Subject: Small delivery robot for pavements

We deliver meals and parcels around a campus and the streets beside it. We need a self-driving pavement robot to take one order at a time to the door. Please plan for 60 a year, at a middle price.

It carries 10 kg, including a box of 300 x 180 x 250 mm. The lid unlocks and opens by itself and yields to a hand. Shut, it takes 200 N of leaning and a 100 N tug.

It travels at 6 km/h and runs five hours a charge from a 36 V pack, to suit our chargers. It must climb 35 mm steps met squarely, also in the wet, drive on 10% ramps and hold there with the power off. It works in rain, and customers will open it in rain.

Keep it within 950 mm long and 700 mm wide, and able to turn round within 1.2 m. Two people walk it up a van ramp, so 65 kg empty at most. With a dead battery, one person must be able to push it; the place they push takes 200 N.

We supply the lidar: 86 mm across, 70 mm high, 0.6 kg, with a central 1/4-20 thread and two dowel holes 74 mm apart. It must look out at least 700 mm above the ground. Drivers must see a marker at 1 m or higher. People in front and behind must each reach a stop button. Where running gear moves past the body, leave the 25 mm that ISO 13854 asks for a finger.

The maker is a small robotics firm with machining, sheet-metal, printing and electronics benches. Its usual suppliers cast, mould, form plastics, weld, cut gears, grind, harden, paint and make circuit boards.

**Design reasoning**

**A wet 35 mm step**

The step decides the running gear. My working mass is 50 kg, but adding up the parts gives about 57 kg, so I size for 57 + 10 = 67 kg, or 657 N. I expect the centre of gravity 60 to 140 mm ahead of the main axle.

The simplest machine has four driven 200 mm wheels on a 355 mm wheelbase. At a 35 mm edge the contact normal leans 49.5 degrees from vertical (cosine 65/100). Wet friction of 0.5 takes back 26.6 degrees, so a wheel pair needs a horizontal force of 0.42 times its load. With the centre of gravity 140 mm forward, the rear pair carries 398 N and needs 168 N. The front pair can pull only 0.5 x 259 = 130 N, so the rear wheels spin. Wheels of 300 mm would climb with the weight that far forward, but they need half as much torque again and stand high beside the body.

I keep the 200 mm wheels and add a third pair, on two arms that pivot about the middle axle. The front pair needs 109 N of push, and the middle tyres can grip with 199 N. The arms then press the rear wheels down and lift the middle pair onto the step. Finally they raise the rear wheels, by up to 240 x sin 20 = 82 mm.

For turning, steered front wheels would need another actuator, room to swing and motor cables that flex. Plain castors cannot drive. I use powered omni wheels in front: the two sides run at different speeds and the nose slides on its rollers. With the rear wheels raised the robot spins about its middle axle, inside a circle of about 1.08 m.

**One motor for both arms**

Lifting the middle wheels puts up to 657 x 295 / 595 = 326 N on the rear pair. At 240 mm that is 78 N m. A 100 W motor with a 100:1 gearhead drives a cross shaft at 2:1, and a pinion at each end drives a gear on each arm's hollow pivot at 3:1. A friction limiter in the motor pinion slips at 20 N m, which is 120 N m at the arms. That also protects the teeth from kerb blows.

If one arm takes everything, its teeth carry 120 / 0.045 = 2.7 kN. On a 16 mm face at module 1.5, with a form factor of 0.32, that is about 350 MPa, so the gears are hardened 42CrMo4. The cross shaft's 6202 bearing then sees an estimated 3.6 kN against a static rating of 3.75 kN, which leaves little margin. The limiter may slip late, so a bearing with a higher static rating must go in before release.

Two arm motors would follow uneven ground better, but would add 1.7 kg, a driver and a second gear train. The brief's steps are met squarely, so I link the arms.

Each middle wheel has a 200 W, 15:1 gearmotor giving 8 N m rated and 20 N m peak. Its shaft passes through the hollow pivot, and a duplex chain inside the arm takes the drive to the rear wheel. The chain pulls 20 / 0.0205 = 980 N at peak, an eighth of its breaking load. Each front wheel has a 100 W motor, 4 N m rated and 12 N m peak. A loaded 10% ramp takes 66 N, plus some 20 N of rolling drag: 8.6 N m in all, against 24 N m rated. The wheels turn at 190 rpm, which is 7.2 km/h.

All five chassis motors sit on the frame, so no motor cable crosses a moving joint. Jaw couplings let the front and middle axles plug in. The wheel shafts run in their own 6004 bearings, so wheel loads bypass the gearheads.

**Plates below, formed skin above**

A welded tube frame would need machining after welding to hold the gear centres. I use two 8 mm 6061 rails, laser-cut and then bored, joined by three cross plates. Milled gear cases hold each middle motor and cross bearing in one piece. Bent 5052 sheet makes the deck, walls and cargo floor, with no tools to buy.

The battery sits low between the rails, behind the front axle, and the cargo liner stands above the deck. The liner's mouth is 354 x 212 mm and its mean inside depth about 324 mm. Rotomoulding suits this closed, seamless tub.

The body panels are 3 mm ABS, vacuum-formed. With 60 of each panel a year, injection tools would not pay back. Forming asks for draft and generous corners, so tail, roof and nose make one crowned band between two bevelled side shells. Small odd shapes such as gutters and wheel caps are sintered in PA12.

The lidar stands on a printed PETG arch ahead of the lid. I chose it over a single mast to serve as the push handle too, for someone who stands at the nose. At 200 N each leg carries 100 N x 201 mm = 20 N m into two screws 42 mm apart, or 480 N a screw. On a 6 x 10 mm insert that is 8 MPa.

**Rain with the lid open**

I don't trust butt joints between formed panels. A sponge profile along each side frame forms the floor of the long seams. Gutters under the cross seams of lid and nose drain through four hoses. Under the open lid, a foam collar round the liner sheds into a tray below the lock, and a fifth hose empties it. Three one-way valves drain the tub. The lidar lead enters through one raised, sealed riser.

A worm gearmotor moves the lid through a 5 N m slip clutch. I estimate the lid at 1.4 kg with its weight 250 mm out, which needs 3.4 N m. The claw has its own axle, so a tug bypasses the lock servo.

**Assembly and service**

The cross shaft, gear cases and middle motors go together first, then the rails close over them. Front drives, tub, pivots and pre-built arms follow, then deck, battery, body frame, arch, liner, lid and tail. The side shells come next, then the nose and bow, and the wheels and whip last. The nose comes off with four screws and three plugs, and opens the way to fuses, battery plug, contactor and lock.

**Against the brief**

- Self-driving: computer, lidar, cameras and sonars are in the model; the driving software is still to be written and tested.
- Payload and box: met by size; 10 kg is in the driving and lifting loads above.
- Lid: it opens by itself and its clutch yields: as it shuts, (5 + 3.4) / 0.496 = 17 N at the front edge lifts it. The 200 N and 100 N loads are to be tested.
- Speed: met, 7.2 km/h.
- Five hours at 36 V: to be tested. I estimate 51 W for electronics, 22 W for brake coils and 66 W for driving; 720 Wh / 139 W = 5.2 h, with almost no reserve. Ramps, cold and ageing will use that up, so the pack must grow or the brake coils must hold on less current. Whether the buyer's chargers suit the socket and its 5 A fuse is still to be asked.
- Step: the sums allow it and the lowest screw heads and drain valves stand 43 mm above the ground; the climb is to be tested.
- Ramp: met. The brakes hold 2 x 1.3 x 15 = 39 N m against 6.6 N m, and the braked tyres' wet grip, 199 N on the level, is three times the ramp's 66 N.
- Size: met, about 835 x 618 mm, turning within 1.08 m.
- Mass: about 57 kg by estimate, inside 65 kg; to be weighed.
- Pushing: a knob under the stern lifts both brakes without power. The effort to push it and the arch's 200 N are to be tested. With the front wheels against a kerb, that push gives 200 x 0.657 = 131 N m about their axle, and an empty robot tips forward at 57 x 9.81 x 0.215 = 120 N m with the weight furthest forward. Pushed tail first, from the nose, it stands until the arms' limiter slips, at 120 + 57 x 9.81 x 0.060 = 154 N m with the weight furthest back, so labels on both legs of the arch say "push, don't pull" on the face toward the nose and "don't push" on the face toward the tail.
- Lidar: met, its window starts at 787 mm. The whip draws a thin blind line in its view, and the open lid hides the rear. The whip's sleeve begins 202 mm above the middle of the window and at most 662 mm away, so only rays steeper than 17 degrees meet it. They lose about 5 degrees of bearing, above anything the robot could hit with more than the soft sleeve itself.
- Marker: met by size; how it shows in headlights is to be tested. The tip is at 1,150 mm, but up there the whip is a dark grey rod 4 to 6 mm thick, which a driver would hardly see. So a soft foam sleeve in a fluorescent orange, reflective cover is glued over its top, 60 mm across and 140 mm long, from 1,010 mm upward. It looks the same from all sides. A car at 50 km/h stops in about 28 m: 14 m in a second's reaction and 14 m at 7 m/s². From twice as far the sleeve is 60 / 56,000 rad = 3.7 minutes of arc wide, and normal sight resolves one.
- Stops: met, one button on the nose and one on the left rear shoulder.
- Finger gap: not yet shown. It is drawn at 25 mm between arm and shell with the arm on its buffer, which leaves nothing for the formed shell's tolerance. The stops must end the lift sooner; each degree gives up to 4 mm, and the step needs far less than 82 mm of lift.
- Rain: to be tested. About 50 mm of rim under each rear corner has no seal; water there runs down to the valves. The skirt seals must be lengthened to close it.
- Price: not costed; parts and labour have yet to be priced at 60 a year.

The weakness that stays open is the linked arms. With one wheel on a slab edge the robot stands on three or four wheels, and only the tyres spring. Grip and braking must be tried on uneven slabs; if they fall short, each arm needs its own motor.

design.py (build123d, millimetres) builds the pieces and their assembly, and ends with product, the parts list, where each made piece names the folder of its shop programs. Its other words: bodies: what moves as one, the first standing still; joins: how the copies of a body hold; joints: a tree, each at 0 in the pose drawn; couples: gears, screws, belts and cables; rolls: how it runs on the floor; cables: drawn only; order: each copy with the way it comes from, and how far; show: about six seconds of the product at work; along: threaded on before the wire is fixed; carries: the load of its use; yearly: how many are made in a year; spec: the ratings, loads, sizes and flows of such a product; drives: what moves each axis; tools: tool points with their payload; harnesses: wires and cables with their ends, holds and runs, cut to length. Part 1 of 5:

FILE: design.py
"""Six-wheeled pavement delivery robot: omni wheels in front, powered rockers behind, a lidar on an arch.

X points forward, Y to the left, Z up; the origin lies on the floor under the middle axle.
Pieces on an axle are built along their own Z, which counts outward from the robot's middle plane.
"""
import math
from collections import defaultdict
from functools import cache
from itertools import accumulate

from build123d import *


# ---------------------------------------------------------------- axes
WHEEL_D, TYRE_W, TYRE_Y = 200, 50, 275
AXLE_Z = WHEEL_D / 2
FRONT_X, ROCKER_L = 355, 240
SPOKE_ANGLE = 7.5
ROCKER_LIFT, ROCKER_DROP, LID_SWING, CLAW_SWING = 20, 40, 80, 60
LID_AXIS = (-176, 624)
SIDES = {"right": -1, "left": 1}

# ---------------------------------------------------------------- fits and standard sizes
PRESS, SLIP, BOND, EDGE = 0.01, 0.03, 0.1, 0.5  # interference, play, glue line, lead-in chamfer
DOWEL_PRESS = 0.025  # twice a reamed hole's tolerance
STRETCH = 0.975  # a rubber bore, as a share of the seat that it grips
CLEAR = {3: 3.4, 4: 4.5, 5: 5.5, 6: 6.6}
PITCH = {3: 0.5, 4: 0.7, 5: 0.8, 6: 1, 8: 1.25}
TAP_DRILL, TAP_ROOM = {3: 2.5, 4: 3.3, 5: 4.2, 6: 5, 8: 6.8}, 4  # the drill goes so many pitches deeper than the thread
CAP_HEAD = {3: (5.5, 2.5), 4: (7, 3), 5: (8.5, 4), 6: (10, 5)}  # ISO 4762: across, key
BUTTON_HEAD = {3: (5.7, 2), 4: (7.6, 2.5), 5: (9.5, 3), 6: (10.5, 4), 8: (14, 5)}  # ISO 7380: across, key
CLINCH = {3: (4.2, 6.3, 1.5), 4: (5.4, 7.9, 2), 5: (6.4, 8.7, 2), 6: (8.75, 11.05, 4)}  # hole, body, height
CIRCLIP = {10: (9.6, 1, 1.8, 3.3), 14: (13.4, 1, 2.1, 3.5), 17: (16.2, 1, 2.3, 3.8), 20: (19, 1.2, 2.6, 4), 50: (47, 2, 5.1, 6.9)}  # DIN 471: groove, thickness, back, lug
CLIP_GROOVE_W = {1: 1.1, 1.2: 1.3, 2: 2.15}
KEYWAY = {5: (3, 2.3), 6: (3.5, 2.8)}  # DIN 6885: depth in shaft, depth in hub
SUNK_HEAD = 9  # ISO 10642 M4
RIVET_HOLE, CAP_THREAD, EDGE_THREAD, END_THREAD = 4.1, 10, 12, 20

# ---------------------------------------------------------------- skin
WALL, BAND, BEVEL_Y, BEVEL_R = 3, 140, 212, 7  # tail, lid and nose form a band between the side shells
PANEL_Y = BAND - 0.5
BODY_ROWS = [  # (x, z) round the side view: at the seam, on the middle line, and where the bevel aims at BEVEL_Y
    ((230, 189), (230, 189), (230, 194)), ((60, 198), (60, 198), (60, 203)), ((-50, 202), (-50, 201), (-45, 208)),
    ((-130, 209), (-131, 206), (-120, 219)), ((-195, 227), (-197, 222), (-172, 243)), ((-250, 256), (-255, 249), (-210, 275)),
    ((-284, 291), (-293, 285), (-229, 310)), ((-298, 335), (-308, 334), (-235, 350)), ((-300, 400), (-321, 400), (-235, 400)),
    ((-300, 460), (-349, 462), (-230, 450)), ((-299, 512), (-366, 521), (-220, 488)), ((-288, 554), (-356, 573), (-207, 517)),
    ((-262, 591), (-323, 614), (-190, 542)), ((-230, 620), (-273, 641), (-170, 564)), ((-190, 641), (-211, 654), (-145, 585)),
    ((-135, 651), (-139, 658), (-105, 606)), ((0, 646), (0, 652), (5, 625)), ((160, 632), (160, 637), (160, 617)),
    ((300, 616), (301, 621), (290, 600)), ((368, 600), (371, 605), (347, 580)), ((408, 567), (414, 571), (381, 546)),
    ((440, 488), (449, 490), (411, 477)), ((459, 380), (469, 381), (431, 378)), ((458, 270), (467, 269), (430, 278)),
    ((442, 211), (447, 208), (415, 226)), ((404, 185), (405, 183), (385, 197)), ((340, 182), (340, 182), (335, 189))]
CROWN_R, CROWN_X, CROWN_Y, CROWN_Z = 1600, 130, 218, 370  # the side's crown and its widest point
CREASES = [((-81, 525), (324, 410), 80), ((-127, 308), (329, 277), -100)]  # two points of each, and how far the crown beyond it shifts
FACETS = [((-358, 483), (-327, 608)), ((-262, 262), (-302, 305))]  # flats on the tail: window seat, under-bevel
TAIL_Z0, TAIL_SEAM_Z, CAP_X1, LID_X0, NOSE_Z0, SEAM = 250, 616, -138, -135, 204, 1
WINDOW = [(-99, 555, 11), (-93, 587, 22), (62, 586, 900), (217, 568, 900), (350, 541, 42), (378, 482, 150), (386, 419, 17), (103, 501, 900)]  # x, z, corner radius
WINDOW_T, WINDOW_LAP, WINDOW_TAPE, TAIL_FRAME_W, TAIL_FRAME_T = 2, 7, 0.25, 7, 1.5
DASH_FIRST, DASH_LAST, DASHES, DASH_L, DASH_W = (0, 564), (316, 496), 7, 40, 5
STRIP_L, STRIP_W, STRIP_T, LENS_T = 372, 12, 4, 3
SHELL_SCREWS = [(-200, 594), (-254, 304), (-18, 220), (230, 208), (336, 580), (421, 262)]
SHELL_HOLE, POST_D = 9, 14
POST_PAD_D = (26, 22, 26, 26, 26, 18)  # smaller beside a crease
SIDE_SONARS, SIDE_EYE = [(-197, 334), (81, 324), (359, 314)], (81, 456)
END_SONAR_Y, TAIL_SONAR_Z, TAIL_VENT, VENT_D = (-85, 0, 85), 340, (0, 425), 5
NOSE_SONAR_Z, NOSE_EYE_Z = 312, 500
NOSE_SCREW_Y, NOSE_SCREW_Z = 112, {"Nose upper rib": 464, "Nose lower rib": 231}
NOSE_FITTINGS = {"Stop button": (70, 500), "Power button": (70, 425), "Charge socket": (0, 425)}  # y, z
REAR_STOP_AT = (-150, 580)  # a second stop button, on the left shell's rear shoulder, for a minder who walks behind
SONAR_D, SONAR_L, EYE_D, FITTING_D, FITTING_L = 20, 16, 16, 16, 26
PANEL_GASKET_T, PANEL_GASKET_FITTED = 1.5, 1.15
WHIP_AT, WHIP_LEAN, WHIP_L = (-221, 533), 2, 595
BOSS_D, BOSS_SPIGOT, WHIP_HUB_D, WHIP_HUB_Y, WHIP_HUB_L, WHIP_CAP_D = 42, 16, 48, 210, 22, 34
BEZEL_L, BEZEL_MOUTH, BEZEL_THROAT, FERRULE_D, FERRULE_L = 4, 40, 31, 10, 20
WHIP_HEAD_D, WHIP_SCREW_SEAT, WHIP_CAP_SEAT = 12, 13, 20
WHIP_SLEEVE_D, WHIP_SLEEVE_L = 60, 140  # the marker that drivers see; all of it is above 1 m
ARCH_L, ARCH_FOOT_Z, ARCH_TOP_Z, LINING_T = 66, 546, 762, 2.5
ARCH_OUT = [(135, 615), (133, 655), (125, 695), (106, 736), (84, 756), (56, ARCH_TOP_Z)]  # y, z
ARCH_IN = [(109, 615), (107, 655), (100, 692), (85, 724), (62, 743), (30, 747)]
ARCH_X0, ARCH_X1 = FRONT_X - ARCH_L / 2, FRONT_X + ARCH_L / 2
ARCH_SCREWS = [(FRONT_X - 21, 556), (FRONT_X + 21, 556)]
DUCT_W, DUCT_DEPTH, DUCT_END_Y = 18, 9, -12  # cable duct behind the lining of the left leg
RISER_W, RISER_Y, RISER_Z, RISER_BORE = 12, 113.5, (596, 628), 5  # the duct's one way through the roof
LIDAR_LEAD_D, DUCT_SEAL_D, DUCT_SEAL_L, DUCT_SEAL_SEAT = 4, 6.6, 8, 6.2
PAD_L, PAD_W, PAD_T, PAD_SKIRT, PAD_SADDLE = 92, 104, 7, 7, ARCH_L + 0.4
LABEL_L, LABEL_W, LABEL_T, LABEL_AT = 46, 16, 0.3, (118.5, 656)  # on the front and back of each leg of the arch; the last: y, z
LIDAR_D, LIDAR_H, LIDAR_BAND, LIDAR_PINS, LIDAR_OUTLET_Y = 86, 70, (18, 59), 74, 24
LEAD_SLOT_W, LEAD_SLOT_Y0, PAD_SLOT_Y1, ARCH_SLOT_Y1 = 17, 9, 40, 48
TUB_Z0, TUB_Z1, TUB_DRAFT, TUB_R = 46, 262, 3, 8
TUB_NARROW, TUB_WIDE, TUB_FLARE, TUB_BOW_X, TUB_SEAM_X = 136, 182, (68, 142), 432, 322
TUB_STERN_X, TUB_STERN_R = (-173, -250), (55, 30)  # at TUB_Z0 and TUB_Z1
TUB_RISE = ((-92, TUB_Z0), (-212, 152))  # the floor rises to the stern
TUB_RIM = [(-270, 248), (-239, 248), (-195, 225), (-160, 213), (-120, 205), (-50, 200), (60, 196), (230, 187), (345, 180), (385, 186), (418, 200), (436, 200), (460, 200)]
AERIAL_UP, AERIAL_L, AERIAL_THREAD = 140, 62, 6.35  # place along the rise, length, 1/4-36 SMA bulkhead
SEAM_SEAL_W, SEAM_SEAL_T, SEAM_SEAL_TOP, SEAT_BAND_T, SEAT_BAND_W, SKIRT_H, BOW_SEAL = 16, 1.5, 180, 2.5, 12, 25, (433, 443, 6)  # the last: x0, x1, height
STERN_SEAL = (-250, -238, 3)
OUTLET_D, OUTLET_L, BARB_D, BARB_BORE, BARB_L, HOSE_D = 10, 18, 6.4, 4.4, 10, 8
FRONT_OUTLET, REAR_OUTLET_Y, TUB_VALVES = (298, 155), 80, [(240, -155), (135, -60), (240, 155)]
TRAY_OUTLET, RELEASE_AT = (270, 155), (70, -50)  # the last: place along the rise, y
RIB_T = 14
GUTTERS = {"tail": (CAP_X1, 1, 126, 642), "lid": (ARCH_X0, -1, 134.8, 600), "nose": (ARCH_X1, 1, 134.8, 565)}  # the edge that carries it, the way it juts, half its span, its sumps' floor
SUMP_Y, SPOUT_Y = 94, 100
GUTTER_W, GUTTER_BACK, GUTTER_H, GUTTER_WALL, GUTTER_TONGUE = 9, 4.2, 8, 1.6, (12, 92)  # it reaches GUTTER_W beyond its edge and GUTTER_BACK under it
GUTTER_LIP_GAP, EAVE_W, EAVE_DEPTH, NOSE_SEAL_W, NOSE_SEAL_H = 1.5, 6, (2, 4), 6, 2.6
END_RIBS = {"Tail upper rib": (-207, TAIL_SEAM_Z), "Tail lower rib": (-280, 385), "Nose upper rib": (424, 462), "Nose lower rib": (428, 234)}  # x, z of their screws

# ---------------------------------------------------------------- wheels
RIM_Y0, RIM_Y1, RIM_LIP_D, RIM_LIP = 257, 293, 117, 4
RIM_D, RIM_IN_D, RIM_SCREW_R, BEAD_D, BEAD_SQUEEZE = 94, 68, 40.5, 93.5, 1  # split rim, ETRTO 50-94; the squeeze is each bead's
HUB_Y0, HUB_Y1, HUB_KEY_Y = 258, 288, 273
CAP_D, CAP_EDGE_Y, CAP_TOP_Y, CAP_SCREW_R, CAP_SLOT, CAP_T = 116, 297, 304, 51, 8, 2.5
OMNI_CAP_D, OMNI_CAP_EDGE_Y, OMNI_CAP_TOP_Y = 164, 304, 309
ROLLERS, ROLLER_D, ROLLER_L, ROLLER_PIN, ROLLER_PIN_L = 18, 19, 17, 3, 26
ROLLER_R = (WHEEL_D - ROLLER_D) / 2
ROW_Y, SPIDER_T, SPIDER_D, KEEPER_T, KEEPER_IN_D = (270, 290), 3, 192, 2, 140
ROW_TURN = 90 / ROLLERS  # two like rows, back to back, stand half a pitch apart
OMNI_PILOT, OMNI_DRUM, OMNI_SCREW_R, OMNI_RIVET_R, SPIDER_HOLE = 40, 68, 27, 78, 20

# ---------------------------------------------------------------- axles
JOURNAL, BEARING_OD, BEARING_W = 20, 42, 12  # 6004
COLLAR_D, SPROCKET_BORE, DRIVE_D = 25, 17, 14
OUTER_BEARING_Y, INNER_BEARING_Y, FRONT_BEARING_Y = 236, 218.5, 189
HOUSING_D, HOUSING_Y0, HOUSING_Y1, HOUSING_SCREW_R = 58, 218, 256, 25
CHAIN_PITCH, CHAIN_ROLLER, CHAIN_GAP, CHAIN_ROWS, CHAIN_W, CHAIN_H = 8, 5, 3, 5.64, 14.3, 7.1  # ISO 606 05B-2: it breaks at 8 times the pull of 20 N m
SPROCKET_Y, SPROCKET_L, SPROCKET_TEETH, SPROCKET_HUB, SPROCKET_TIP, TOOTH_W = 193, 20, 16, 28, 44.3, 2.7
SPROCKET_R = CHAIN_PITCH / 2 / math.sin(math.pi / SPROCKET_TEETH)
SPACER_D, SPACER_PLAY = 26, 0.2
TENSION, TENSION_X = 2, ROCKER_L + 1.5  # the rear housing slides this far each way, about this place: it takes up 1.15% of wear
FOOT_D, FOOT_T, FOOT_SCREW, FOOT_THREAD, FLUTE_W = 74, 7.5, (14, 28), 7.5, 11  # the rear housing's flange
FOOT_RING, FOOT_GROOVE = (46, 2), (2.7, 1.5)  # O-ring: bore, cord; its groove: width, depth
CAM_D, CAM_T, CAM_TOMMY = 28, 4, (7.5, 4)  # the last: place and size of the hole that it is turned by
MOTOR_D, MOTOR_PILOT, MOTOR_SCREW_R, MOTOR_NECK, MOTOR_STUB = 90, 50, 38, 13, 18
MOTOR_L = {"Middle motor": 72, "Front motor": 60, "Rocker motor": 64}
BRAKE_YOKE_R, BRAKE_LEVER_R, BRAKE_LEVER_W, BRAKE_LEVER_T, BRAKE_LEVER_LEAN = 38, 66, 10, 3, 55  # the middle motors' hand release
COUPLING_D, COUPLING_HUB, COUPLING_GAP, COUPLING_LOBE, COUPLING_CORE, DRIVE_KEY_L = 30, 18.5, 13, 7, 16, 16  # jaw coupling of size 14, with long steel hubs
COUPLING_L = 2 * COUPLING_HUB + COUPLING_GAP
SPLASH_D, SPLASH_FLAT, SPLASH_T, SEAL_BITE = 96, 38, 2, 0.3

# ---------------------------------------------------------------- rockers
ARM_Y0, ARM_Y1, ARM_FLOOR_Y, ARM_HEAD_R, ARM_END_R, ARM_WAIST = 186, 220, 212, 43, 37, 31.5
ARM_ROOM_R, ARM_ROOM_W, ARM_HOLE, ARM_SCREW_R, COVER_SCREW_X = 29.5, 52, 34, 36, (64, 134, 203)
SLACK_W, SLACK_X, ARM_END_ROOM_R, ARM_CORNER_R = 57, (40, 183), 32.5, 6.5  # the chain's room widens between the sprockets
ARM_PAD_Y, ARM_STEP_X, CHAIN_GUIDE_T = 206, 172, 1.5  # the floor is thicker under the rear housing
COVER_BOSS_D, COVER_BOSS_H = 40, 3
GASKET_T, GASKET_FITTED, COVER_T, COVER_POST_D = 1.5, 1, 3, 12
PIVOT_Y0, PIVOT_FLANGE_Y, PIVOT_D, PIVOT_BORE, PIVOT_HEX, PIVOT_LAND = 93, 178, 50, 32, 42, 52
HEX_PLAY = 0.12  # outlasts the gear's hardening
HEX_Y, NOTCH_D, SEAT_SCREW_ANGLES, ARM_DOWEL_ANGLE = (95, 114.5), 8, (75, 105, 150), 165  # angles from the arm
PIVOT_BEARING_OD, PIVOT_BEARING_W, PIVOT_BEARING_Y = 65, 7, (121, 160)  # 6810
SEAT_SPIGOT, SEAT_FLANGE_D, SEAT_FLANGE_Y, SEAT_D, SEAT_Y1, SEAT_SCREW_R = 70, 89, 141, 72, 176, 40
MODULE, BACKLASH, GEAR_W = 1.5, 0.1, 16
PIVOT_TEETH, PINION_TEETH, CROSS_TEETH, MOTOR_TEETH = 60, 20, 60, 30  # 3:1 after 2:1
CROSS_X = MODULE * (PIVOT_TEETH + PINION_TEETH) / 2
ROCKER_MOTOR_X = CROSS_X + MODULE * (CROSS_TEETH + MOTOR_TEETH) / 2
ROCKER_MOTOR_Y, ROCKER_MOTOR_NECK = 17.5, 4
SLIP_D, SLIP_SEAT, SLIP_FLANGE, SLIP_LINING, SLIP_NUT_L, MOTOR_PINION_W = 40, 26, 3, 2, 11, 17.5  # the torque limiter in the motor's pinion
SLIP_TORQUE = 20  # N m
ROCKER_TORQUE = SLIP_TORQUE * CROSS_TEETH / MOTOR_TEETH * PIVOT_TEETH / PINION_TEETH
GEAR_Y, SET_SCREW_Y, PINION_Y1, CROSS_END_Y = 102.5, 98, 119.5, 123
STOP_PIN_R, STOP_PIN_D, STOP_PIN_L, STOP_D, STOP_L = 35, 8, 26, 10, 7
STOP_PIN_ANGLE = 79  # from upright: the buffers are hard home at 21 degrees of lift, where arm and shell are still 25 apart, and at 43 of drop
GEAR_NEST_D, GEAR_NEST_Y, GEAR_NEST_PLAY = 58, 85.5, 0.5  # a recess in the gear case holds the pivot gear in mesh until its pivot comes
CROSS_JOURNAL, CROSS_BEARING_OD, CROSS_BEARING_W, CROSS_BEARING_Y = 15, 35, 11, 83.5  # 6202

# ---------------------------------------------------------------- chassis frame
PLATE, RAIL_Y, RAIL_X, DECK_Z = 8, 120, (-78, 417), 205
RAIL_Z0, RAIL_OUT = TUB_Z0 + WALL, RAIL_Y + PLATE
RAIL_WINDOWS = [(-45, 45, 158, 188), (58, 160, 152, 186), (196, 296, 88, 182), (312, 392, 156, 186), (104, 160, 68, 136)]  # x0, x1, z0, z1
CROSS_PLATE_X, CROSS_SCREW_Z, TUB_SCREW_Y, TUB_SCREW_X = (-68, 178, 407), (70, 185), 90, (305, 340)
CASE_Y, CASE_FOOT_X, CASE_FOOT_W, CASE_H, CASE_SCREW, CROSS_HOLE = 82, (-56, 88), 12, 92, 32, 28
CASE_PAD_X, CASE_PAD_Y = CROSS_X - 22, CROSS_BEARING_Y + CROSS_BEARING_W  # the web is thicker here, and seats the cross bearing over its whole width
BRACKET_SCREW, ANGLE_SCREW = 30, 17
BATTERY_X, BATTERY_L, BATTERY_W, TRAY_Z, TRAY_SCREW_Z, TRAY_SCREW = 246, 116, 200, 51, 68, 35
BATTERY_H, CUSHION_T, CUSHION_W, STRAP_W, STRAP_PAD_T = 145, 2, 14, 26, 10
STRAP_PAD_FITTED = DECK_Z - TRAY_Z - CUSHION_T - BATTERY_H
GUIDE_L, GUIDE_H, GUIDE_SEAT = 50, 34, 8
DECK_X, DECK_Y, DECK_SCREW_X, DECK_TAB_X, DECK_TAB_Z = (-150, 415), 130, (-40, 130, BATTERY_X, 350), (-115, 100, 385), 223
DRIVER_X, DRIVER_Y, DRIVER_SCREW, FRONT_DRIVER_AT = 65, (-82, 0, 82), 33, (66, 350)
HOSE_HOLE, TRAY_HOSE_HOLE = (390, 109), (275, 111)
BOARD_T, STANDOFF_L, BOARD_INSET = 1.6, 10, 5
BOARDS = {"Power board": (362, 100, 190), "Control board": (-90, 90, 150)}  # middle x, size along x, size along y

# ---------------------------------------------------------------- body frame, cargo bay and lid
SHEET, BEND_R, FRAME_Y = 2, 2, 135
FRAME_INSET, EDGE_SEAL_H, EDGE_SEAL_W, EDGE_SEAL_TAIL, EDGE_SEAL_BITE, EDGE_SEAL_FOOT = 5.8, 4, 9, 4, 1, 12
WEB_Y = FRAME_Y - SHEET - BEND_R  # where the cross members begin to bend
FRAME_WINDOWS = [(-262, -158, 325, 545), (-100, 65, 305, 430), (95, 270, 305, 430), (-100, 65, 480, 576), (95, 270, 480, 558), (326, 408, 285, 530), (-88, -36, 226, 258)]
REAR_WALL_X, REAR_WALL_Z, REAR_RIVET_Z, UPSTAND_Z = -126, (296, 552), (315, 425, 535), 619
FRONT_WALL_X, FRONT_WALL_Z, FRONT_RIVET_Z = 312, (296, 604), (315, 415, 575)
WALL_FLANGE, WALL_RIVET = 24, 15
FLOOR_X, FLOOR_Z, FLOOR_SCREW_X = (-112, 178), 266, (-85, 35, 155)
LINER_X, LINER_Y, LINER_R, LINER_LIP = (-120, 274), 126, 25, 20
LINER_BEAD_X, LINER_BEAD_D, LINER_BEAD_DEPTH = (-10, 77, 164), 28, 5
LINER_SCREWS = [(x, y) for x in (-85, 155) for y in (-95, 95)]
COAMING_T, COAMING_SUNK, COAMING_BITE, COAMING_X1, COAMING_NOTCH_X = 10, 8, 1.5, 282, -112
SPILL_X0, SPILL_FLOOR_Z, SPILL_FRONT_Z, SPILL_SPOUT = LINER_X[1] + 2, (526, 518), 538, (300, 110)  # the floor: at the far end, at the spout
LID_MID, LID_SLOPE, PANEL_T, SEAL_FITTED = (77, 608), 5, 3, 6.8
SEAL_TIP, SEAL_REACH, SEAL_FOOT, SEAL_LIP = 11, 13, 9, 1.2  # the tip's inset from the liner's side, the lip's reach, the foot's width, their thickness
LID_RIB_X, LID_SCREW_UP = {"Lid rear rib": -85, "Lid front rib": 280, "Lid middle rib": 100}, 8
HINGE_Y, HINGE_T, HINGE_D, HINGE_FLAT, NECK_R, NECK_W, NECK_DROP = 127.5, 6, 10, 3, 57, 12, 85
LEG_W, LID_STOP_R, LID_OVERRUN = NECK_W + 0.5, 42, 1  # each swan neck's leg meets a buffer on its side frame so many degrees beyond the lid's swing
BUSH_OD, BUSH_L = 12, 7
WORM_W, WORM_SCREWS = 33, [(x, z) for x in (-15, 15) for z in (-35, 13)]
LID_SENSOR_SCREWS = WORM_SCREWS[1::2]
WORM_BRACKET_Z, WORM_BRACKET_Y = (514, 540), 33
CLAW_Z, CLAW_R, CLAW_T, STRIKER_D, HORN_Z, HORN_SCREW = 572, 27, 3, 6, 17, 7
HOOK_R, HOOK_ANGLES, CLAW_AXLE_D = 40, (-10, 22, 42), 6  # the hook's back; its throat, the end of its land and the tip of its ramp
LOCK_FOOT, LOCK_EAR, LOCK_W, LOCK_SCREWS = (-32, -14), (20, 27), 22, [(-23, -5.5), (-23, 5.5)]  # below the claw's axis; behind the wall's front face
STRIKER_PLATE, STRIKER_SCREW = (60, 16), 22
CONTACTOR_AT, CONTACTOR_D, CONTACTOR_H, CONTACTOR_SCREW, CONTACTOR_STUD = (455, -62), 39, 48, 25, 10  # at (z, y)
CHOPPER_AT, CHOPPER_SIZE = (475, 82), (56, 90, 28)
LID_SENSOR_T, SKY_AERIAL_X, SKY_AERIAL_D, SKY_AERIAL_H = 8, -238, 46, 14
LID_SWITCH_AT, MAGNET_D, MAGNET_SUNK = (60, 597), 6, 4
SERVO_SCREWS = [(x, y) for x in (-34.85, 14.65) for y in (-5, 5)]
COMPUTER_Z, COMPUTER_SIZE = 400, (130, 150, 55)
COMPUTER_SCREWS = [(x, y) for x in (-50, 50) for y in (-83, 83)]
DECK_TIES = {"right middle": (150, -66), "rocker": (150, 12), "left middle": (150, 90), "link front": (150, 50), "link rear": (32, 41), "can": (32, -41),
             "power rear": (32, 119), "power tail": (-90, 100)}  # bridges for cable ties
BYPASS_X, BYPASS_Z = (288, 205), (232, 247, 262)  # ties inside the side frames lead the wiring round the battery
FRAME_TIES = {"shell": (-60, 296), "side eye": (-115, 397), **{f"{cable} {k + 1}": (x, z) for cable, z in (("nose eye", 443), ("lidar", 467)) for k, x in enumerate((240, 80, -70))},
              "stop 1": (275, 455), "stop 2": (160, 455), "stop 3": (45, 455)}


# ================================================================ features
def polar(radius, angle):
    return radius * math.cos(math.radians(angle)), radius * math.sin(math.radians(angle))


def circle_of(radius, count, first=0):
    return [polar(radius, first + 360 * k / count) for k in range(count)]


def rod(d, z0, z1, places=((0, 0),), mode=Mode.ADD, on=Plane.XY):
    with Locations(*[on.location * Pos(x, y, (z0 + z1) / 2) for x, y in places]):
        Cylinder(d / 2, abs(z1 - z0), mode=mode)


def bore(d, z0, z1, places=((0, 0),), on=Plane.XY):
    rod(d, z0, z1, places, Mode.SUBTRACT, on)


def blind_thread(d, mouth, end, places=((0, 0),), on=Plane.XY):
    bore(d, mouth, end, places, on)
    bore(TAP_DRILL[d], mouth, end + math.copysign(TAP_ROOM * PITCH[d], end - mouth), places, on)


def block(x0, x1, y0, y1, z0, z1, mode=Mode.ADD):
    with Locations(((x0 + x1) / 2, (y0 + y1) / 2, (z0 + z1) / 2)):
        Box(abs(x1 - x0), abs(y1 - y0), abs(z1 - z0), mode=mode)


def oblong(x0, x1, y0, y1, radius=0, mode=Mode.ADD):
    with Locations(((x0 + x1) / 2, (y0 + y1) / 2)):
        if radius:
            RectangleRounded(abs(x1 - x0), abs(y1 - y0), radius, mode=mode)
        else:
            Rectangle(abs(x1 - x0), abs(y1 - y0), mode=mode)


def pierce(d, places=((0, 0),)):
    with Locations(*places):
        Circle(d / 2, mode=Mode.SUBTRACT)


def outline(corners):
    """A flat face through (x, y) or (x, y, corner radius)."""
    turning = sum(a[0] * b[1] - a[1] * b[0] for a, b in zip(corners, corners[1:] + corners[:1]))
    with BuildSketch() as flat:
        Polygon(*[c[:2] for c in (corners if turning > 0 else corners[::-1])], align=None)
        for x, y, radius in (c for c in corners if len(c) == 3):
            fillet(flat.vertices().sort_by_distance((x, y, 0))[0], radius)
    return flat.sketch


def raised(sketch, z0, z1, mode=Mode.ADD, on=Plane.XY):
    extrude(on.offset(z0).location * sketch, amount=z1 - z0, dir=on.z_dir, mode=mode)


def spun(corners, mode=Mode.ADD):
    revolve(Plane.XZ.location * outline(corners), Axis.Z, mode=mode)


def contour(start, steps, inside=False):
    """(radius, z) along steps of (diameter, end), with a lead-in on each outer corner."""
    way, points = -1 if inside else 1, []
    for k, (d, end) in enumerate(steps):
        before, after = (min(EDGE, way * (d - steps[n][0]) / 4) if 0 <= n < len(steps) else EDGE for n in (k - 1, k + 1))
        points += [(d / 2 - way * before, start), (d / 2, start + before)] if before > 0 else [(d / 2, start)]
        points += [(d / 2, end - after), (d / 2 - way * after, end)] if after > 0 else [(d / 2, end)]
        start = end
    return points


def turned(start, outside, inside=None):
    hollow = contour(start, inside, True) if inside else [(0, start), (0, outside[-1][1])]
    spun(contour(start, outside) + hollow[::-1])


def clip_groove(d, face, way):
    """Shaft, root, start and end of the groove for a circlip that bears on face, from the side `way`."""
    return d, CIRCLIP[d][0], *sorted((face, face + way * CLIP_GROOVE_W[CIRCLIP[d][1]]))


def recess(d, root, z0, z1):
    spun([(root / 2, z0), (d / 2 + 1, z0), (d / 2 + 1, z1), (root / 2, z1)], Mode.SUBTRACT)


def key_seat(d, width, length, z):
    with BuildSketch() as slot:
        with Locations((0, z)):
            SlotOverall(length + 0.1, width, rotation=90)
    raised(slot.sketch, d / 2 - KEYWAY[width][0], d, Mode.SUBTRACT, Plane.YZ)


def keyway(d, width):
    block(0, d / 2 + KEYWAY[width][1], -(width + SLIP) / 2, (width + SLIP) / 2, -400, 400, Mode.SUBTRACT)


def fold(start, end, tip, holes=()):
    """A square flange on the edge start-end of a web that lies to its left. tip: the height of its free edge; holes: (along, height, d)."""
    along = Vector(end) - Vector(start)
    out = along.normalized().cross(Vector(0, 0, 1))
    centre = SHEET + BEND_R if tip > 0 else -BEND_R
    with BuildSketch() as section:
        with Locations((0, centre)):
            Circle(BEND_R + SHEET)
            Circle(BEND_R, mode=Mode.SUBTRACT)
        oblong(0, 20, centre, centre - math.copysign(20, tip), mode=Mode.INTERSECT)
        oblong(BEND_R, BEND_R + SHEET, centre, tip)
    raised(section.sketch, -along.length, 0, on=Plane(Vector(start), x_dir=out, z_dir=-along))
    for at, height, d in holes:
        bore(d, 0, 10, [(at, height)], Plane(Vector(start), x_dir=along, z_dir=out))


def folded(web, flanges):
    with BuildPart() as piece:
        raised(web, 0, SHEET)
        for flange in flanges:
            fold(*flange)
    return piece.part


def facing(origin, normal, toward=(0, 0, 1)):
    """A plane with that normal whose x points as nearly as it can along `toward`."""
    normal, toward = Vector(normal).normalized(), Vector(toward)
    return Plane(Vector(origin), x_dir=toward - normal * toward.dot(normal), z_dir=normal)


def mirrored(piece, about=Plane.XZ):
    with BuildPart() as other:
        mirror(piece, about)
    return other.part


SIDE_VIEW = Plane.XZ  # sketches in (x, z); its normal points to the right-hand side


# ================================================================ the skin's surfaces
KNOTS = [0, *accumulate(math.dist(a[0], b[0]) for a, b in zip(BODY_ROWS, BODY_ROWS[1:] + BODY_ROWS[:1]))]
FINE_KNOTS = [a + (b - a) * k / 2 for a, b in zip(KNOTS, KNOTS[1:]) for k in range(2)] + KNOTS[-1:]


def ring(points, knots=KNOTS):
    return Edge.make_spline([Vector(p) for p in points], periodic=True, parameters=knots)


def hoop(points_at, y, inset):
    """The section at y of the surface that lies `inset` under the one through points_at(y)."""
    edge = ring(points_at(y))
    if not inset:
        return Wire([edge])
    here, beside, moved = edge.geom_adaptor(), ring(points_at(y + 0.01)).geom_adaptor(), []
    for u in FINE_KNOTS[:-1]:
        point = Vector(here.Value(u))
        along = (Vector(here.Value(u + 0.01)) - point).normalized()
        inward = Vector(along.Z, 0, -along.X)
        moved.append(point + inward * inset * math.hypot(1, (Vector(beside.Value(u)) - point).dot(inward) / 0.01))
    return Wire([ring(moved, FINE_KNOTS)])


def bevel_points(y):
    f = (y - BAND) / (BEVEL_Y - BAND)
    return [(seam[0] + (aim[0] - seam[0]) * f, y, seam[1] + (aim[1] - seam[1]) * f) for seam, _, aim in BODY_ROWS]


def band_points(y):
    crown, points = 1 - (y / BAND) ** 2, []
    for seam, middle, _ in BODY_ROWS:
        bulge = max(0, 1 - 12 / max(math.dist(seam, middle), 1))  # beyond the crown, the tail swells in a bell
        f = crown * (1 - bulge + bulge * crown**2)
        points.append((seam[0] + (middle[0] - seam[0]) * f, y, seam[1] + (middle[1] - seam[1]) * f))
    return points


@cache
def crowns():
    """Centre and radius of the left side's three fields: between, above and below the creases."""
    middle = Vector(CROWN_X, CROWN_Y - CROWN_R, CROWN_Z)
    balls = [(middle, CROWN_R)]
    for a, b, shift in CREASES:
        centre = middle + Vector(b[1] - a[1], 0, a[0] - b[0]).normalized() * shift
        on_crease = Vector(a[0], middle.Y + math.sqrt(CROWN_R**2 - math.dist(a, (CROWN_X, CROWN_Z)) ** 2), a[1])
        balls.append((centre, (on_crease - centre).length))
    return balls


def crown_ball(field, inset):
    centre, radius = crowns()[field]
    return Solid.make_sphere(radius - inset, Plane(centre, x_dir=(0, -1, 0), z_dir=(0, 0, 1)))


def side_spot(x, z, side=1, inset=0, toward=(1, 0, 0)):
    """The plane that touches a side shell at (x, z)."""
    y, centre = min(((c.Y + math.sqrt((r - inset) ** 2 - (x - c.X) ** 2 - (z - c.Z) ** 2), c) for c, r in crowns()), key=lambda hit: hit[0])
    return facing((x, side * y, z), (x - centre.X, side * (y - centre.Y), z - centre.Z), toward)


def end_spot(y, z, end):
    """The plane that touches the nose (end 1) or the tail (end -1) at (y, z)."""
    here, beside = (ring(band_points(v)).geom_adaptor() for v in (y, y + 0.01))
    low, high = (KNOTS[25], KNOTS[19]) if end > 0 else (KNOTS[4], KNOTS[14])
    for _ in range(30):
        u = (low + high) / 2
        low, high = (u, high) if here.Value(u).Z() < z else (low, u)
    point = Vector(here.Value(u))
    return facing(point, (Vector(here.Value(u + 0.01)) - point).normalized().cross((Vector(beside.Value(u)) - point).normalized()))


def slope_plane(a, b):
    """The plane through two points of the side view, facing left of the way from a to b."""
    return Plane(((a[0] + b[0]) / 2, 0, (a[1] + b[1]) / 2), x_dir=(b[0] - a[0], 0, b[1] - a[1]), z_dir=(a[1] - b[1], 0, b[0] - a[0]))


@cache
def side_body(inset=0, start=BAND):
    with BuildPart() as side:
        add(Solid.make_loft([hoop(bevel_points, y, inset) for y in (start, CROWN_Y + 2)], ruled=True))
        for field in range(3):
            add(crown_ball(field, inset), mode=Mode.INTERSECT)
        fillet([e for f in side.faces().filter_by(GeomType.BSPLINE) for e in f.edges() if min((e @ 0).Y, (e @ 1).Y) > start + 1], BEVEL_R - inset)
    return side.part


@cache
def band_body(inset=0):
    with BuildPart() as band:
        add(Solid.make_loft([hoop(band_points, y, inset) for y in range(-150, 151, 25)]))
        for a, b in FACETS:
            with BuildSketch(slope_plane(a, b).offset(-inset)):
                Rectangle(math.dist(a, b) + 60, 320)
            extrude(amount=40, mode=Mode.SUBTRACT)
    return band.part


def band_panel(x0, x1, z0, z1, half=PANEL_Y):
    with BuildPart() as panel:
        add(band_body())
        block(x0, x1, -half, half, z0, z1, Mode.INTERSECT)
        add(band_body(WALL), mode=Mode.SUBTRACT)
    return panel.part


def tub_plan(z, inset):
    f = (z - TUB_Z0) / (TUB_Z1 - TUB_Z0)
    grow = (z - TUB_Z0) * math.tan(math.radians(TUB_DRAFT)) - inset
    rake = TUB_STERN_X[1] - TUB_STERN_X[0]
    stern = TUB_STERN_X[0] + rake * f + inset * math.hypot(1, rake / (TUB_Z1 - TUB_Z0))
    mitre = grow * math.tan(math.atan2(TUB_WIDE - TUB_NARROW, TUB_FLARE[1] - TUB_FLARE[0]) / 2)
    half = [(TUB_BOW_X + grow, TUB_WIDE + grow, 40 + grow), (TUB_FLARE[1] - mitre, TUB_WIDE + grow, 50 + grow), (TUB_FLARE[0] - mitre, TUB_NARROW + grow, 50 - grow),
            (stern, TUB_NARROW + grow, TUB_STERN_R[0] + (TUB_STERN_R[1] - TUB_STERN_R[0]) * f - inset)]
    return Pos(0, 0, z) * outline(half + [(x, -y, r) for x, y, r in half[::-1]])


RISE_PLANE = slope_plane(*TUB_RISE)
AERIAL_PLANE, RELEASE_PLANE = (Plane(RISE_PLANE.location * Pos(up - math.dist(*TUB_RISE) / 2, y, 0)) for up, y in ((AERIAL_UP, 0), RELEASE_AT))
FRONT_OUTLETS = [facing((FRONT_OUTLET[0], side * FRONT_OUTLET[1], TUB_Z0), (0, 0, -1), (1, 0, 0)) for side in SIDES.values()]
REAR_OUTLETS = [Plane(Pos(0, side * REAR_OUTLET_Y, 0) * AERIAL_PLANE.location) for side in SIDES.values()]
VALVE_SEATS = [facing((x, y, TUB_Z0), (0, 0, -1), (1, 0, 0)) for x, y in TUB_VALVES]
TRAY_OUTLET_SEAT = facing((*TRAY_OUTLET, TUB_Z0), (0, 0, -1), (1, 0, 0))
TUB_BORES = [(AERIAL_PLANE, 6.5), (RELEASE_PLANE, FITTING_D + 0.5)] + [(spot, OUTLET_D) for spot in (*FRONT_OUTLETS, *REAR_OUTLETS, TRAY_OUTLET_SEAT, *VALVE_SEATS)]


def tub_width(z, inset=0):
    """Half the width of the tub's wide part."""
    return TUB_WIDE - inset + (z - TUB_Z0) * math.tan(math.radians(TUB_DRAFT))


@cache
def tub_body(inset=0):
    with BuildPart() as tub:
        loft([tub_plan(z, inset).face() for z in (TUB_Z0 + inset, TUB_Z1 + inset)], ruled=True)
        split(bisect_by=RISE_PLANE.offset(-inset), keep=Keep.BOTTOM)
        fillet({e for f in tub.faces() if f.normal_at().Z < -0.6 for e in f.edges()}, TUB_R - inset)
    return tub.part


def tub_part(x0, x1):
    with BuildPart() as part:
        add(tub_body())
        add(tub_body(WALL), mode=Mode.SUBTRACT)
        raised(outline(TUB_RIM + [(TUB_RIM[-1][0], 0), (TUB_RIM[0][0], 0)]), -250, 250, Mode.INTERSECT, SIDE_VIEW)
        block(x0, x1, -250, 250, 0, 300, Mode.INTERSECT)
        bore(CLEAR[5], TUB_Z0 - 1, RAIL_Z0 + 1, [p for p in TUB_SCREWS if x0 < p[0] < x1])
    return part.part


TUB_SCREWS = [(x, s * TUB_SCREW_Y) for x in CROSS_PLATE_X for s in (-1, 1)] + [(x, s * (RAIL_Y + PLATE / 2)) for x in TUB_SCREW_X for s in (-1, 1)]
TUB_PIVOT_HOLE, TUB_SLOT = SEAT_FLANGE_D + 3.2, HOUSING_D + 2
LID_PLANE = Plane((LID_MID[0], 0, LID_MID[1]), x_dir=(1, 0, 0)).rotated((0, LID_SLOPE, 0))


def lid_height(x):
    """The height of the lid's ribs' underside."""
    return LID_MID[1] - (x - LID_MID[0]) * math.tan(math.radians(LID_SLOPE))


# ================================================================ skin pieces
def make_tub():
    """Sealed to the bow and round the axles; what seeps in from above leaves by one-way valves in the floor."""
    with BuildPart() as tub:
        add(tub_part(-300, TUB_SEAM_X - SEAM))
        bore(TUB_PIVOT_HOLE, -250, 250, [(0, AXLE_Z)], SIDE_VIEW)
        for spot, d in TUB_BORES:
            bore(d, -WALL - 1, 1, on=spot)
    return tub.part


def make_bow():
    with BuildPart() as bow:
        add(tub_part(TUB_SEAM_X, 500))
        with BuildSketch(SIDE_VIEW):  # slots that slide over the front housings
            SlotCenterPoint((TUB_SEAM_X, AXLE_Z), (FRONT_X, AXLE_Z), TUB_SLOT)
        extrude(amount=250, both=True, mode=Mode.SUBTRACT)
    return bow.part


def tub_section(outer, inner):
    """The strip in (y, z) between two insets from the tub's outside."""
    with BuildSketch() as strip:
        for inset, mode in ((outer, Mode.ADD), (inner, Mode.SUBTRACT)):
            floor, top, z = tub_width(TUB_Z0 + inset, inset), tub_width(SEAM_SEAL_TOP, inset), TUB_Z0 + inset
            add(outline([(-top, SEAM_SEAL_TOP), (-floor, z, TUB_R - inset), (floor, z, TUB_R - inset), (top, SEAM_SEAL_TOP)]), mode=mode)
    return strip.sketch


def make_seam_seal():
    """A T profile: its stem is squeezed between tub and bow, its head laps both inside"""
    middle = TUB_SEAM_X - SEAM / 2
    with BuildPart() as seal:
        raised(tub_section(WALL, WALL + SEAM_SEAL_T), middle - SEAM_SEAL_W / 2, middle + SEAM_SEAL_W / 2, on=Plane.YZ)
        bore(SPLASH_D + 0.4, -250, 250, [(FRONT_X, AXLE_Z)], SIDE_VIEW)
        raised(tub_section(EDGE, WALL), TUB_SEAM_X - SEAM, TUB_SEAM_X + SEAM / 2, on=Plane.YZ)
    return seal.part


def make_rim_seal(x0, x1, height):
    """Across the rim of the bow, under the nose, or of the stern, under the tail"""
    with BuildPart() as seal:
        block(x0, x1, -PANEL_Y, PANEL_Y, 0, height)
    return seal.part


@cache
def make_left_skirt_seal():
    """Stuck under a shell, its lip bears on the rims of tub and bow and keeps the wheels' spray out"""
    # Only the part of the lip that spans the gap is drawn
    rim = [(x, z - SEAL_BITE) for x, z in TUB_RIM[2:]]
    with BuildPart() as seal:
        add(tub_body())
        add(tub_body(WALL), mode=Mode.SUBTRACT)
        raised(outline(rim + [(x, z + SKIRT_H) for x, z in rim[::-1]]), -CROWN_Y, -BAND - EDGE, Mode.INTERSECT, SIDE_VIEW)
        add(side_body(), mode=Mode.SUBTRACT)
    return seal.part


def make_right_skirt_seal():
    return mirrored(make_left_skirt_seal())


SHELL_BORES = [(p, SONAR_D) for p in SIDE_SONARS] + [(SIDE_EYE, EYE_D + 0.5)]
REAR_STOP_BORE = (REAR_STOP_AT, FITTING_D + 0.5)


@cache
def plain_shell():
    with BuildPart() as shell:
        add(side_body())
        add(side_body(WALL, BAND - 1), mode=Mode.SUBTRACT)
        with BuildPart(mode=Mode.SUBTRACT):
            raised(outline(WINDOW), -CROWN_Y, -BAND - 5, on=SIDE_VIEW)
            rod(SHELL_HOLE, -CROWN_Y, -BAND - 5, SHELL_SCREWS, on=SIDE_VIEW)
            for spot, d in SHELL_BORES:
                rod(d, -WALL - 2, 2, on=side_spot(*spot))
    return shell.part


def make_left_shell():
    spot, d = REAR_STOP_BORE
    with BuildPart() as shell:
        add(plain_shell())
        bore(d, -WALL - 2, 2, on=side_spot(*spot))
    return shell.part


def make_right_shell():
    with BuildPart() as shell:
        mirror(plain_shell(), Plane.XZ)
        bore(BOSS_SPIGOT + 0.5, BAND + 5, CROWN_Y, [WHIP_AT], SIDE_VIEW)
    return shell.part


def make_shell_post(number):
    """A pillar bonded inside the shell; the screw sits at its foot. Its top slopes down toward its own +x"""
    top = side_spot(*SHELL_SCREWS[number], inset=WALL + 2 * BOND)
    height = top.origin.Y - FRAME_Y - SHEET
    face = facing((0, 0, height), (math.hypot(top.z_dir.X, top.z_dir.Z), 0, top.z_dir.Y), (1, 0, 0))
    with BuildPart() as post:
        rod(POST_D, 0, height + 5)
        rod(POST_PAD_D[number], -WALL, 1, [((POST_D - POST_PAD_D[number]) / 2 - 1, 0)], on=face)  # the pad for the glue
        split(bisect_by=face, keep=Keep.BOTTOM)
        bore(SHELL_HOLE, WALL, height + 5)
        bore(CLEAR[4], 0, WALL)
    return post.part


WINDOW_BACK = WALL + WINDOW_TAPE + WINDOW_T  # depth of the side window's inner face


def light_plane(side, along=0):
    """On the side window's inner face, `along` from the middle of the row of lights."""
    centre, radius = crowns()[1]
    centre = Vector(centre.X, side * centre.Y, centre.Z)
    first, last = (side_spot(*p, side).origin - centre for p in (DASH_FIRST, DASH_LAST))
    turn = along / (radius - WINDOW_BACK)
    normal = (first + last).normalized() * math.cos(turn) + (last - first).normalized() * math.sin(turn)
    return facing(centre + normal * (radius - WINDOW_BACK), normal, last - first)


DASH_PLACES = [(k / (DASHES - 1) - 0.5) * math.dist(DASH_FIRST, DASH_LAST) for k in range(DASHES)]


def window_pattern():
    with BuildSketch() as pane:
        add(outline(WINDOW))
        offset(amount=WINDOW_LAP)
        for spot in (light_plane(1, along).offset(WINDOW_T / 2) for along in DASH_PLACES):
            with Locations((spot.origin.X, spot.origin.Z)):
                SlotOverall(DASH_L + 1, DASH_W + 0.8, rotation=math.degrees(math.atan2(spot.x_dir.Z, spot.x_dir.X)), mode=Mode.SUBTRACT)
    return pane.sketch

@cache
def make_left_window():
    with BuildPart() as window:
        raised(window_pattern(), -CROWN_Y, -BAND, on=SIDE_VIEW)
        add(crown_ball(1, WALL + WINDOW_TAPE), mode=Mode.INTERSECT)
        add(crown_ball(1, WINDOW_BACK), mode=Mode.SUBTRACT)
    return window.part


def make_right_window():
    return mirrored(make_left_window())


def make_light_lens():
    with BuildPart() as lens:
        with BuildSketch():
            SlotOverall(DASH_L, DASH_W)
        extrude(amount=LENS_T)
    return lens.part


WINDOW_SEAT = slope_plane(*FACETS[0])
TAIL_BORES = [(end_spot(y, TAIL_SONAR_Z, -1), SONAR_D) for y in END_SONAR_Y] + [(WINDOW_SEAT, EYE_D + 0.5), (end_spot(*TAIL_VENT, -1), VENT_D)]
NOSE_BORES = [(end_spot(y, NOSE_SONAR_Z, 1), SONAR_D) for y in END_SONAR_Y] + [(end_spot(0, NOSE_EYE_Z, 1), EYE_D + 0.5)] + [(end_spot(*p, 1), FITTING_D + 0.5) for p in NOSE_FITTINGS.values()]
NOSE_BORES += [(end_spot(side * NOSE_SCREW_Y, z, 1), CLEAR[4]) for z in NOSE_SCREW_Z.values() for side in SIDES.values()]


def make_tail():
    with BuildPart() as tail:
        add(band_panel(-400, -200, TAIL_Z0, TAIL_SEAM_Z - SEAM / 2))
        for spot, d in TAIL_BORES:
            bore(d, -WALL - 3, 3, on=spot)
    return tail.part


def make_tail_cap():
    return band_panel(-400, CAP_X1, TAIL_SEAM_Z + SEAM / 2, 700)


def tail_pane():
    seat = band_body().faces().filter_by(GeomType.PLANE).sort_by_distance(WINDOW_SEAT.origin)[0]
    rim = WINDOW_SEAT.to_local_coords(seat).outer_wire()
    with BuildSketch() as pane:
        with BuildLine():
            Spline([(0.97 * p.X, 0.97 * p.Y) for p in (rim @ (k / 24) for k in range(24))], periodic=True)
        make_face()
    return pane.sketch


def make_tail_window():
    with BuildPart() as window:
        raised(tail_pane(), 0, WINDOW_T)
    return window.part


def make_tail_window_frame():
    pane = tail_pane()
    with BuildPart() as frame:
        raised(pane, 0, TAIL_FRAME_T)
        raised(pane.face().scale(1 - 2 * TAIL_FRAME_W / pane.bounding_box().size.X), 0, TAIL_FRAME_T, Mode.SUBTRACT)
    return frame.part


def make_lid():
    return band_panel(LID_X0, ARCH_X0 - 2 * SEAM, 560, 700, PANEL_Y - SEAM)


def make_nose():
    with BuildPart() as nose:
        add(band_panel(ARCH_X1 + SEAM, 500, NOSE_Z0, 700))
        for spot, d in NOSE_BORES:
            bore(d, -WALL - 3, 3, on=spot)
    return nose.part


def insert_holes(d, half, places):
    """Holes for heat-set inserts in both ends of a piece that spans the body."""
    for side in SIDES.values():
        bore(d + 1, side * half, side * (half - 11), places, SIDE_VIEW)


def nose_screws(rib):
    return [end_spot(side * NOSE_SCREW_Y, NOSE_SCREW_Z[rib], 1) for side in SIDES.values() if rib in NOSE_SCREW_Z]


def make_end_rib(name):
    """A bow screwed between the side frames: the tail is bonded to two, the nose is screwed to two"""
    x, z = END_RIBS[name]
    end = math.copysign(1, x)
    back = x - end * 8
    with BuildPart() as rib:
        block(back, end * 500, -FRAME_Y, FRAME_Y, z - RIB_T / 2, z + RIB_T / 2)
        add(band_body(WALL + BOND), mode=Mode.INTERSECT)
        hollow = [(end_spot(y, z, end).origin.X - end * 30, y) for y in range(-100, 101, 25)]
        with BuildSketch(Plane.XY.offset(z)):
            with BuildLine():
                Spline(hollow)
                Polyline(hollow[-1], (back - end * 20, 110), (back - end * 20, -110), hollow[0])
            make_face()
        extrude(amount=RIB_T, both=True, mode=Mode.SUBTRACT)
        insert_holes(4, FRAME_Y, [(x, z)])
        if name == "Tail upper rib":  # a shelf for the satellite aerial, under the plastic roof
            block(hollow[4][0] - 3, SKY_AERIAL_X + SKY_AERIAL_D / 2, -SKY_AERIAL_D / 2, SKY_AERIAL_D / 2, z - RIB_T / 2, z + RIB_T / 2)
        for spot in nose_screws(name):
            bore(5, -WALL - 11, 0, on=spot)
    return rib.part


def make_lid_rib(name):
    x = LID_RIB_X[name]
    with BuildPart() as rib:
        block(x - RIB_T / 2, x + RIB_T / 2, -HINGE_Y, HINGE_Y, 560, 700)
        split(bisect_by=LID_PLANE)
        add(band_body(WALL + BOND), mode=Mode.INTERSECT)
        insert_holes(4, HINGE_Y, [(x, lid_height(x) + LID_SCREW_UP)])
        if name == "Lid front rib":
            bore(STRIKER_D + 3 * BOND, x - RIB_T, x + RIB_T, [(0, CLAW_Z + CLAW_R)], Plane.YZ)
            bore(MAGNET_D + 3 * BOND, x + RIB_T / 2 - MAGNET_SUNK, x + RIB_T, [LID_SWITCH_AT], Plane.YZ)
            bore(5, x + RIB_T / 2 - 10, x + RIB_T, about(0, CLAW_Z + CLAW_R, circle_of(STRIKER_SCREW, 2)), Plane.YZ)
    return rib.part


def gutter_channel(name):
    """Its channel reaches past both sides of a seam of the roof, and falls to a closed sump at each end; its back is bonded all along"""
    edge, way, half, floor = GUTTERS[name]
    roof, back, lip, wall = band_body(WALL + BOND), edge - way * GUTTER_BACK, edge + way * GUTTER_W, way * GUTTER_WALL
    with BuildPart() as gutter:
        block(back, lip, -half, half, floor, 700)
        block(edge - way * GUTTER_TONGUE[0], edge, -GUTTER_TONGUE[1], GUTTER_TONGUE[1], floor, 700)
        add(Pos(0, 0, -GUTTER_H) * roof, mode=Mode.SUBTRACT)
        for side in SIDES.values():
            block(back, lip, side * SUMP_Y, side * half, floor - 2, 700)
            block(back + wall, lip - wall, side * (SUMP_Y + GUTTER_WALL), side * (half - GUTTER_WALL), floor, 700, Mode.SUBTRACT)
        add(roof, mode=Mode.INTERSECT)
        for x0, x1, span, depth in ((back + wall, lip - wall, half - GUTTER_WALL, GUTTER_H - 2), (edge + way * SEAM / 2, lip + way, BAND, GUTTER_LIP_GAP)):  # the channel, and room over its lip
            with BuildPart(mode=Mode.SUBTRACT):
                block(x0, x1, -span, span, floor, 700)
                add(Pos(0, 0, -depth) * roof, mode=Mode.SUBTRACT)
    return gutter.part


def make_nose_seal():
    """Stuck under the nose, it bears on the gutter's lip: water that clings to the nose drips off into the channel"""
    middle, half = ARCH_X1 + GUTTER_W - GUTTER_WALL / 2, GUTTERS["nose"][2]
    with BuildPart() as seal:
        block(middle - NOSE_SEAL_W / 2, middle + NOSE_SEAL_W / 2, -half, half, 500, 700)
        add(band_body(WALL), mode=Mode.INTERSECT)
        add(Pos(0, 0, -NOSE_SEAL_H) * band_body(WALL + BOND), mode=Mode.SUBTRACT)
    return seal.part


def spout_tip(name, side):
    edge, way, _, floor = GUTTERS[name]
    return edge + way * GUTTER_W / 2, side * SPOUT_Y, floor - 2 - BARB_L


def spouts(name):
    """A barb for a drain hose under each sump."""
    for x, y, z in (spout_tip(name, side) for side in SIDES.values()):
        rod(BARB_D, z, z + BARB_L, [(x, y)])
        bore(BARB_BORE, z, GUTTERS[name][3], [(x, y)])


def make_tail_gutter():
    with BuildPart() as gutter:
        add(gutter_channel("tail"))
        spouts("tail")
    return gutter.part


def eave():
    """With the lid open, it keeps rain from falling ahead of the front wall"""
    lip, half, roof = ARCH_X0 - GUTTER_W, GUTTERS["lid"][2], band_body(WALL + BOND)
    with BuildPart() as ledge:
        block(lip - EAVE_W, lip + EDGE, -half, half, 560, 700)
        for depth, mode in zip(EAVE_DEPTH, (Mode.INTERSECT, Mode.SUBTRACT)):
            add(Pos(0, 0, -depth) * roof, mode=mode)
    return ledge.part


def make_arch_gutter():
    """The channels behind and ahead of the arch; two pipes lead from the higher into the lower."""
    start, end = Vector(ARCH_X0 + GUTTER_BACK - GUTTER_WALL, 0, GUTTERS["lid"][3] + 2.5), Vector(ARCH_X1 - GUTTER_BACK + GUTTER_WALL, 0, GUTTERS["nose"][3] + 5)
    pipe, places = facing(start, end - start, (0, 1, 0)), circle_of(SPOUT_Y, 2)
    with BuildPart() as gutter:
        rod(BARB_BORE + 2 * GUTTER_WALL, -5, (end - start).length + 5, places, on=pipe)
        block(start.X + EDGE, end.X - EDGE, -BAND, BAND, 500, 700, Mode.INTERSECT)
        add([gutter_channel("lid"), eave(), gutter_channel("nose")])
        bore(BARB_BORE, -2, (end - start).length + 2, places, pipe)
        spouts("nose")
    return gutter.part


def arch_shape(points, grow=0, foot=ARCH_FOOT_Z):
    """The area in (y, z) under one of the arch's curves, grown outward by `grow`."""
    curve = Edge.make_spline([Vector(p) for p in points], tangents=[Vector(0, 1), Vector(-1, 0)])
    moved = [curve @ (k / 10) + (curve % (k / 10)).cross(Vector(0, 0, 1)) * grow for k in range(11)]
    with BuildSketch() as shape:
        with BuildLine():
            Spline(moved, tangents=[(0, 1), (-1, 0)])
            Polyline(moved[-1], (0, moved[-1].Y), (0, foot), (moved[0].X, foot), moved[0])
        make_face()
        mirror(about=Plane.YZ)
    return shape.sketch


def lead_slot(end):
    """The lidar's outlet passes here together with the lead that leaves its side"""
    with BuildSketch() as slot:
        with Locations((0, (LEAD_SLOT_Y0 + end) / 2)):
            SlotOverall(end - LEAD_SLOT_Y0, LEAD_SLOT_W, rotation=90)
    return slot.sketch


def arch_duct():
    """The roof runs on unbroken under the duct, which drains onto it; the lead goes down through a sealed riser"""
    with BuildPart() as duct:
        raised(arch_shape(ARCH_IN, DUCT_DEPTH, ARCH_FOOT_Z - 1), FRONT_X - DUCT_W / 2, FRONT_X + DUCT_W / 2, on=Plane.YZ)
        raised(arch_shape(ARCH_IN, -1, ARCH_FOOT_Z - 1), ARCH_X0, ARCH_X1, Mode.SUBTRACT, Plane.YZ)
        block(ARCH_X0, ARCH_X1, -BAND, DUCT_END_Y, 0, ARCH_TOP_Z, Mode.SUBTRACT)
        with BuildPart(mode=Mode.SUBTRACT):
            block(ARCH_X0, ARCH_X1, 0, BAND, RISER_Z[0], ARCH_TOP_Z)
            add(Pos(0, 0, 2 * BOND) * band_body(), mode=Mode.INTERSECT)
            block(FRONT_X - RISER_W / 2, FRONT_X + RISER_W / 2, 0, BAND, *RISER_Z)
    return duct.part


def make_arch():
    with BuildPart() as arch:
        raised(arch_shape(ARCH_OUT), ARCH_X0, ARCH_X1, on=Plane.YZ)
        raised(arch_shape(ARCH_IN), ARCH_X0, ARCH_X1, Mode.SUBTRACT, Plane.YZ)
        for edge, way, _, _ in (GUTTERS["lid"], GUTTERS["nose"]):  # under the roof the legs stand back for the gutters
            with BuildPart(mode=Mode.SUBTRACT):
                block(edge + way, edge - way * (GUTTER_BACK + 2 * BOND), -BAND, BAND, ARCH_FOOT_Z - 1, ARCH_TOP_Z)
                add(Pos(0, 0, -WALL / 2) * band_body(), mode=Mode.INTERSECT)
        add(band_panel(ARCH_X0, ARCH_X1, 560, 700))  # the strip of roof between the legs
        add(arch_duct(), mode=Mode.SUBTRACT)
        bore(RISER_BORE, *RISER_Z, [(FRONT_X, RISER_Y)])
        bore(DUCT_SEAL_SEAT, RISER_Z[1] - DUCT_SEAL_L, RISER_Z[1], [(FRONT_X, RISER_Y)])
        bore(6.8, ARCH_TOP_Z - 10, ARCH_TOP_Z, [(FRONT_X, 0)])
        raised(Pos(FRONT_X, 0) * lead_slot(ARCH_SLOT_Y1), ARCH_TOP_Z - 10, ARCH_TOP_Z, Mode.SUBTRACT)
        insert_holes(5, FRAME_Y, ARCH_SCREWS)
        x, z = SHELL_SCREWS[4]
        for side in SIDES.values():  # the frames' clinch nuts slide into these
            block(ARCH_X0, x + 5, side * (FRAME_Y - 4), side * FRAME_Y, z - 5, z + 5, Mode.SUBTRACT)
    return arch.part


def make_arch_lining():
    with BuildPart() as lining:
        raised(arch_shape(ARCH_IN, -BOND), ARCH_X0 + 1, ARCH_X1 - 1, on=Plane.YZ)
        raised(arch_shape(ARCH_IN, -BOND - LINING_T), ARCH_X0, ARCH_X1, Mode.SUBTRACT, Plane.YZ)
        add(Pos(0, 0, 0.8) * band_body(), mode=Mode.SUBTRACT)
        bore(12, ARCH_IN[-1][1] - 10, ARCH_TOP_Z, [(FRONT_X, 0)])  # way in for the lidar's screw
    return lining.part


def pad_outline():
    with BuildSketch() as pad:
        RectangleRounded(PAD_L, PAD_W, 10)
    return pad.sketch


def make_lidar_pad():
    with BuildPart() as pad:
        raised(pad_outline(), -PAD_SKIRT, PAD_T)
        block(-PAD_SADDLE / 2, PAD_SADDLE / 2, -PAD_W, PAD_W, -PAD_SKIRT, 0, Mode.SUBTRACT)  # it straddles the arch
        bore(6.8, 0, PAD_T)  # lidar base: central 1/4-20 screw and two dowels
        bore(4 - DOWEL_PRESS, -PAD_SKIRT, PAD_T, circle_of(LIDAR_PINS / 2, 2))
        raised(lead_slot(PAD_SLOT_Y1), 0, PAD_T, Mode.SUBTRACT)
    return pad.part


WHIP_PLANE = facing((WHIP_AT[0], -WHIP_HUB_Y, WHIP_AT[1]), (0, -1, 0), (-math.sin(math.radians(WHIP_LEAN)), 0, math.cos(math.radians(WHIP_LEAN))))
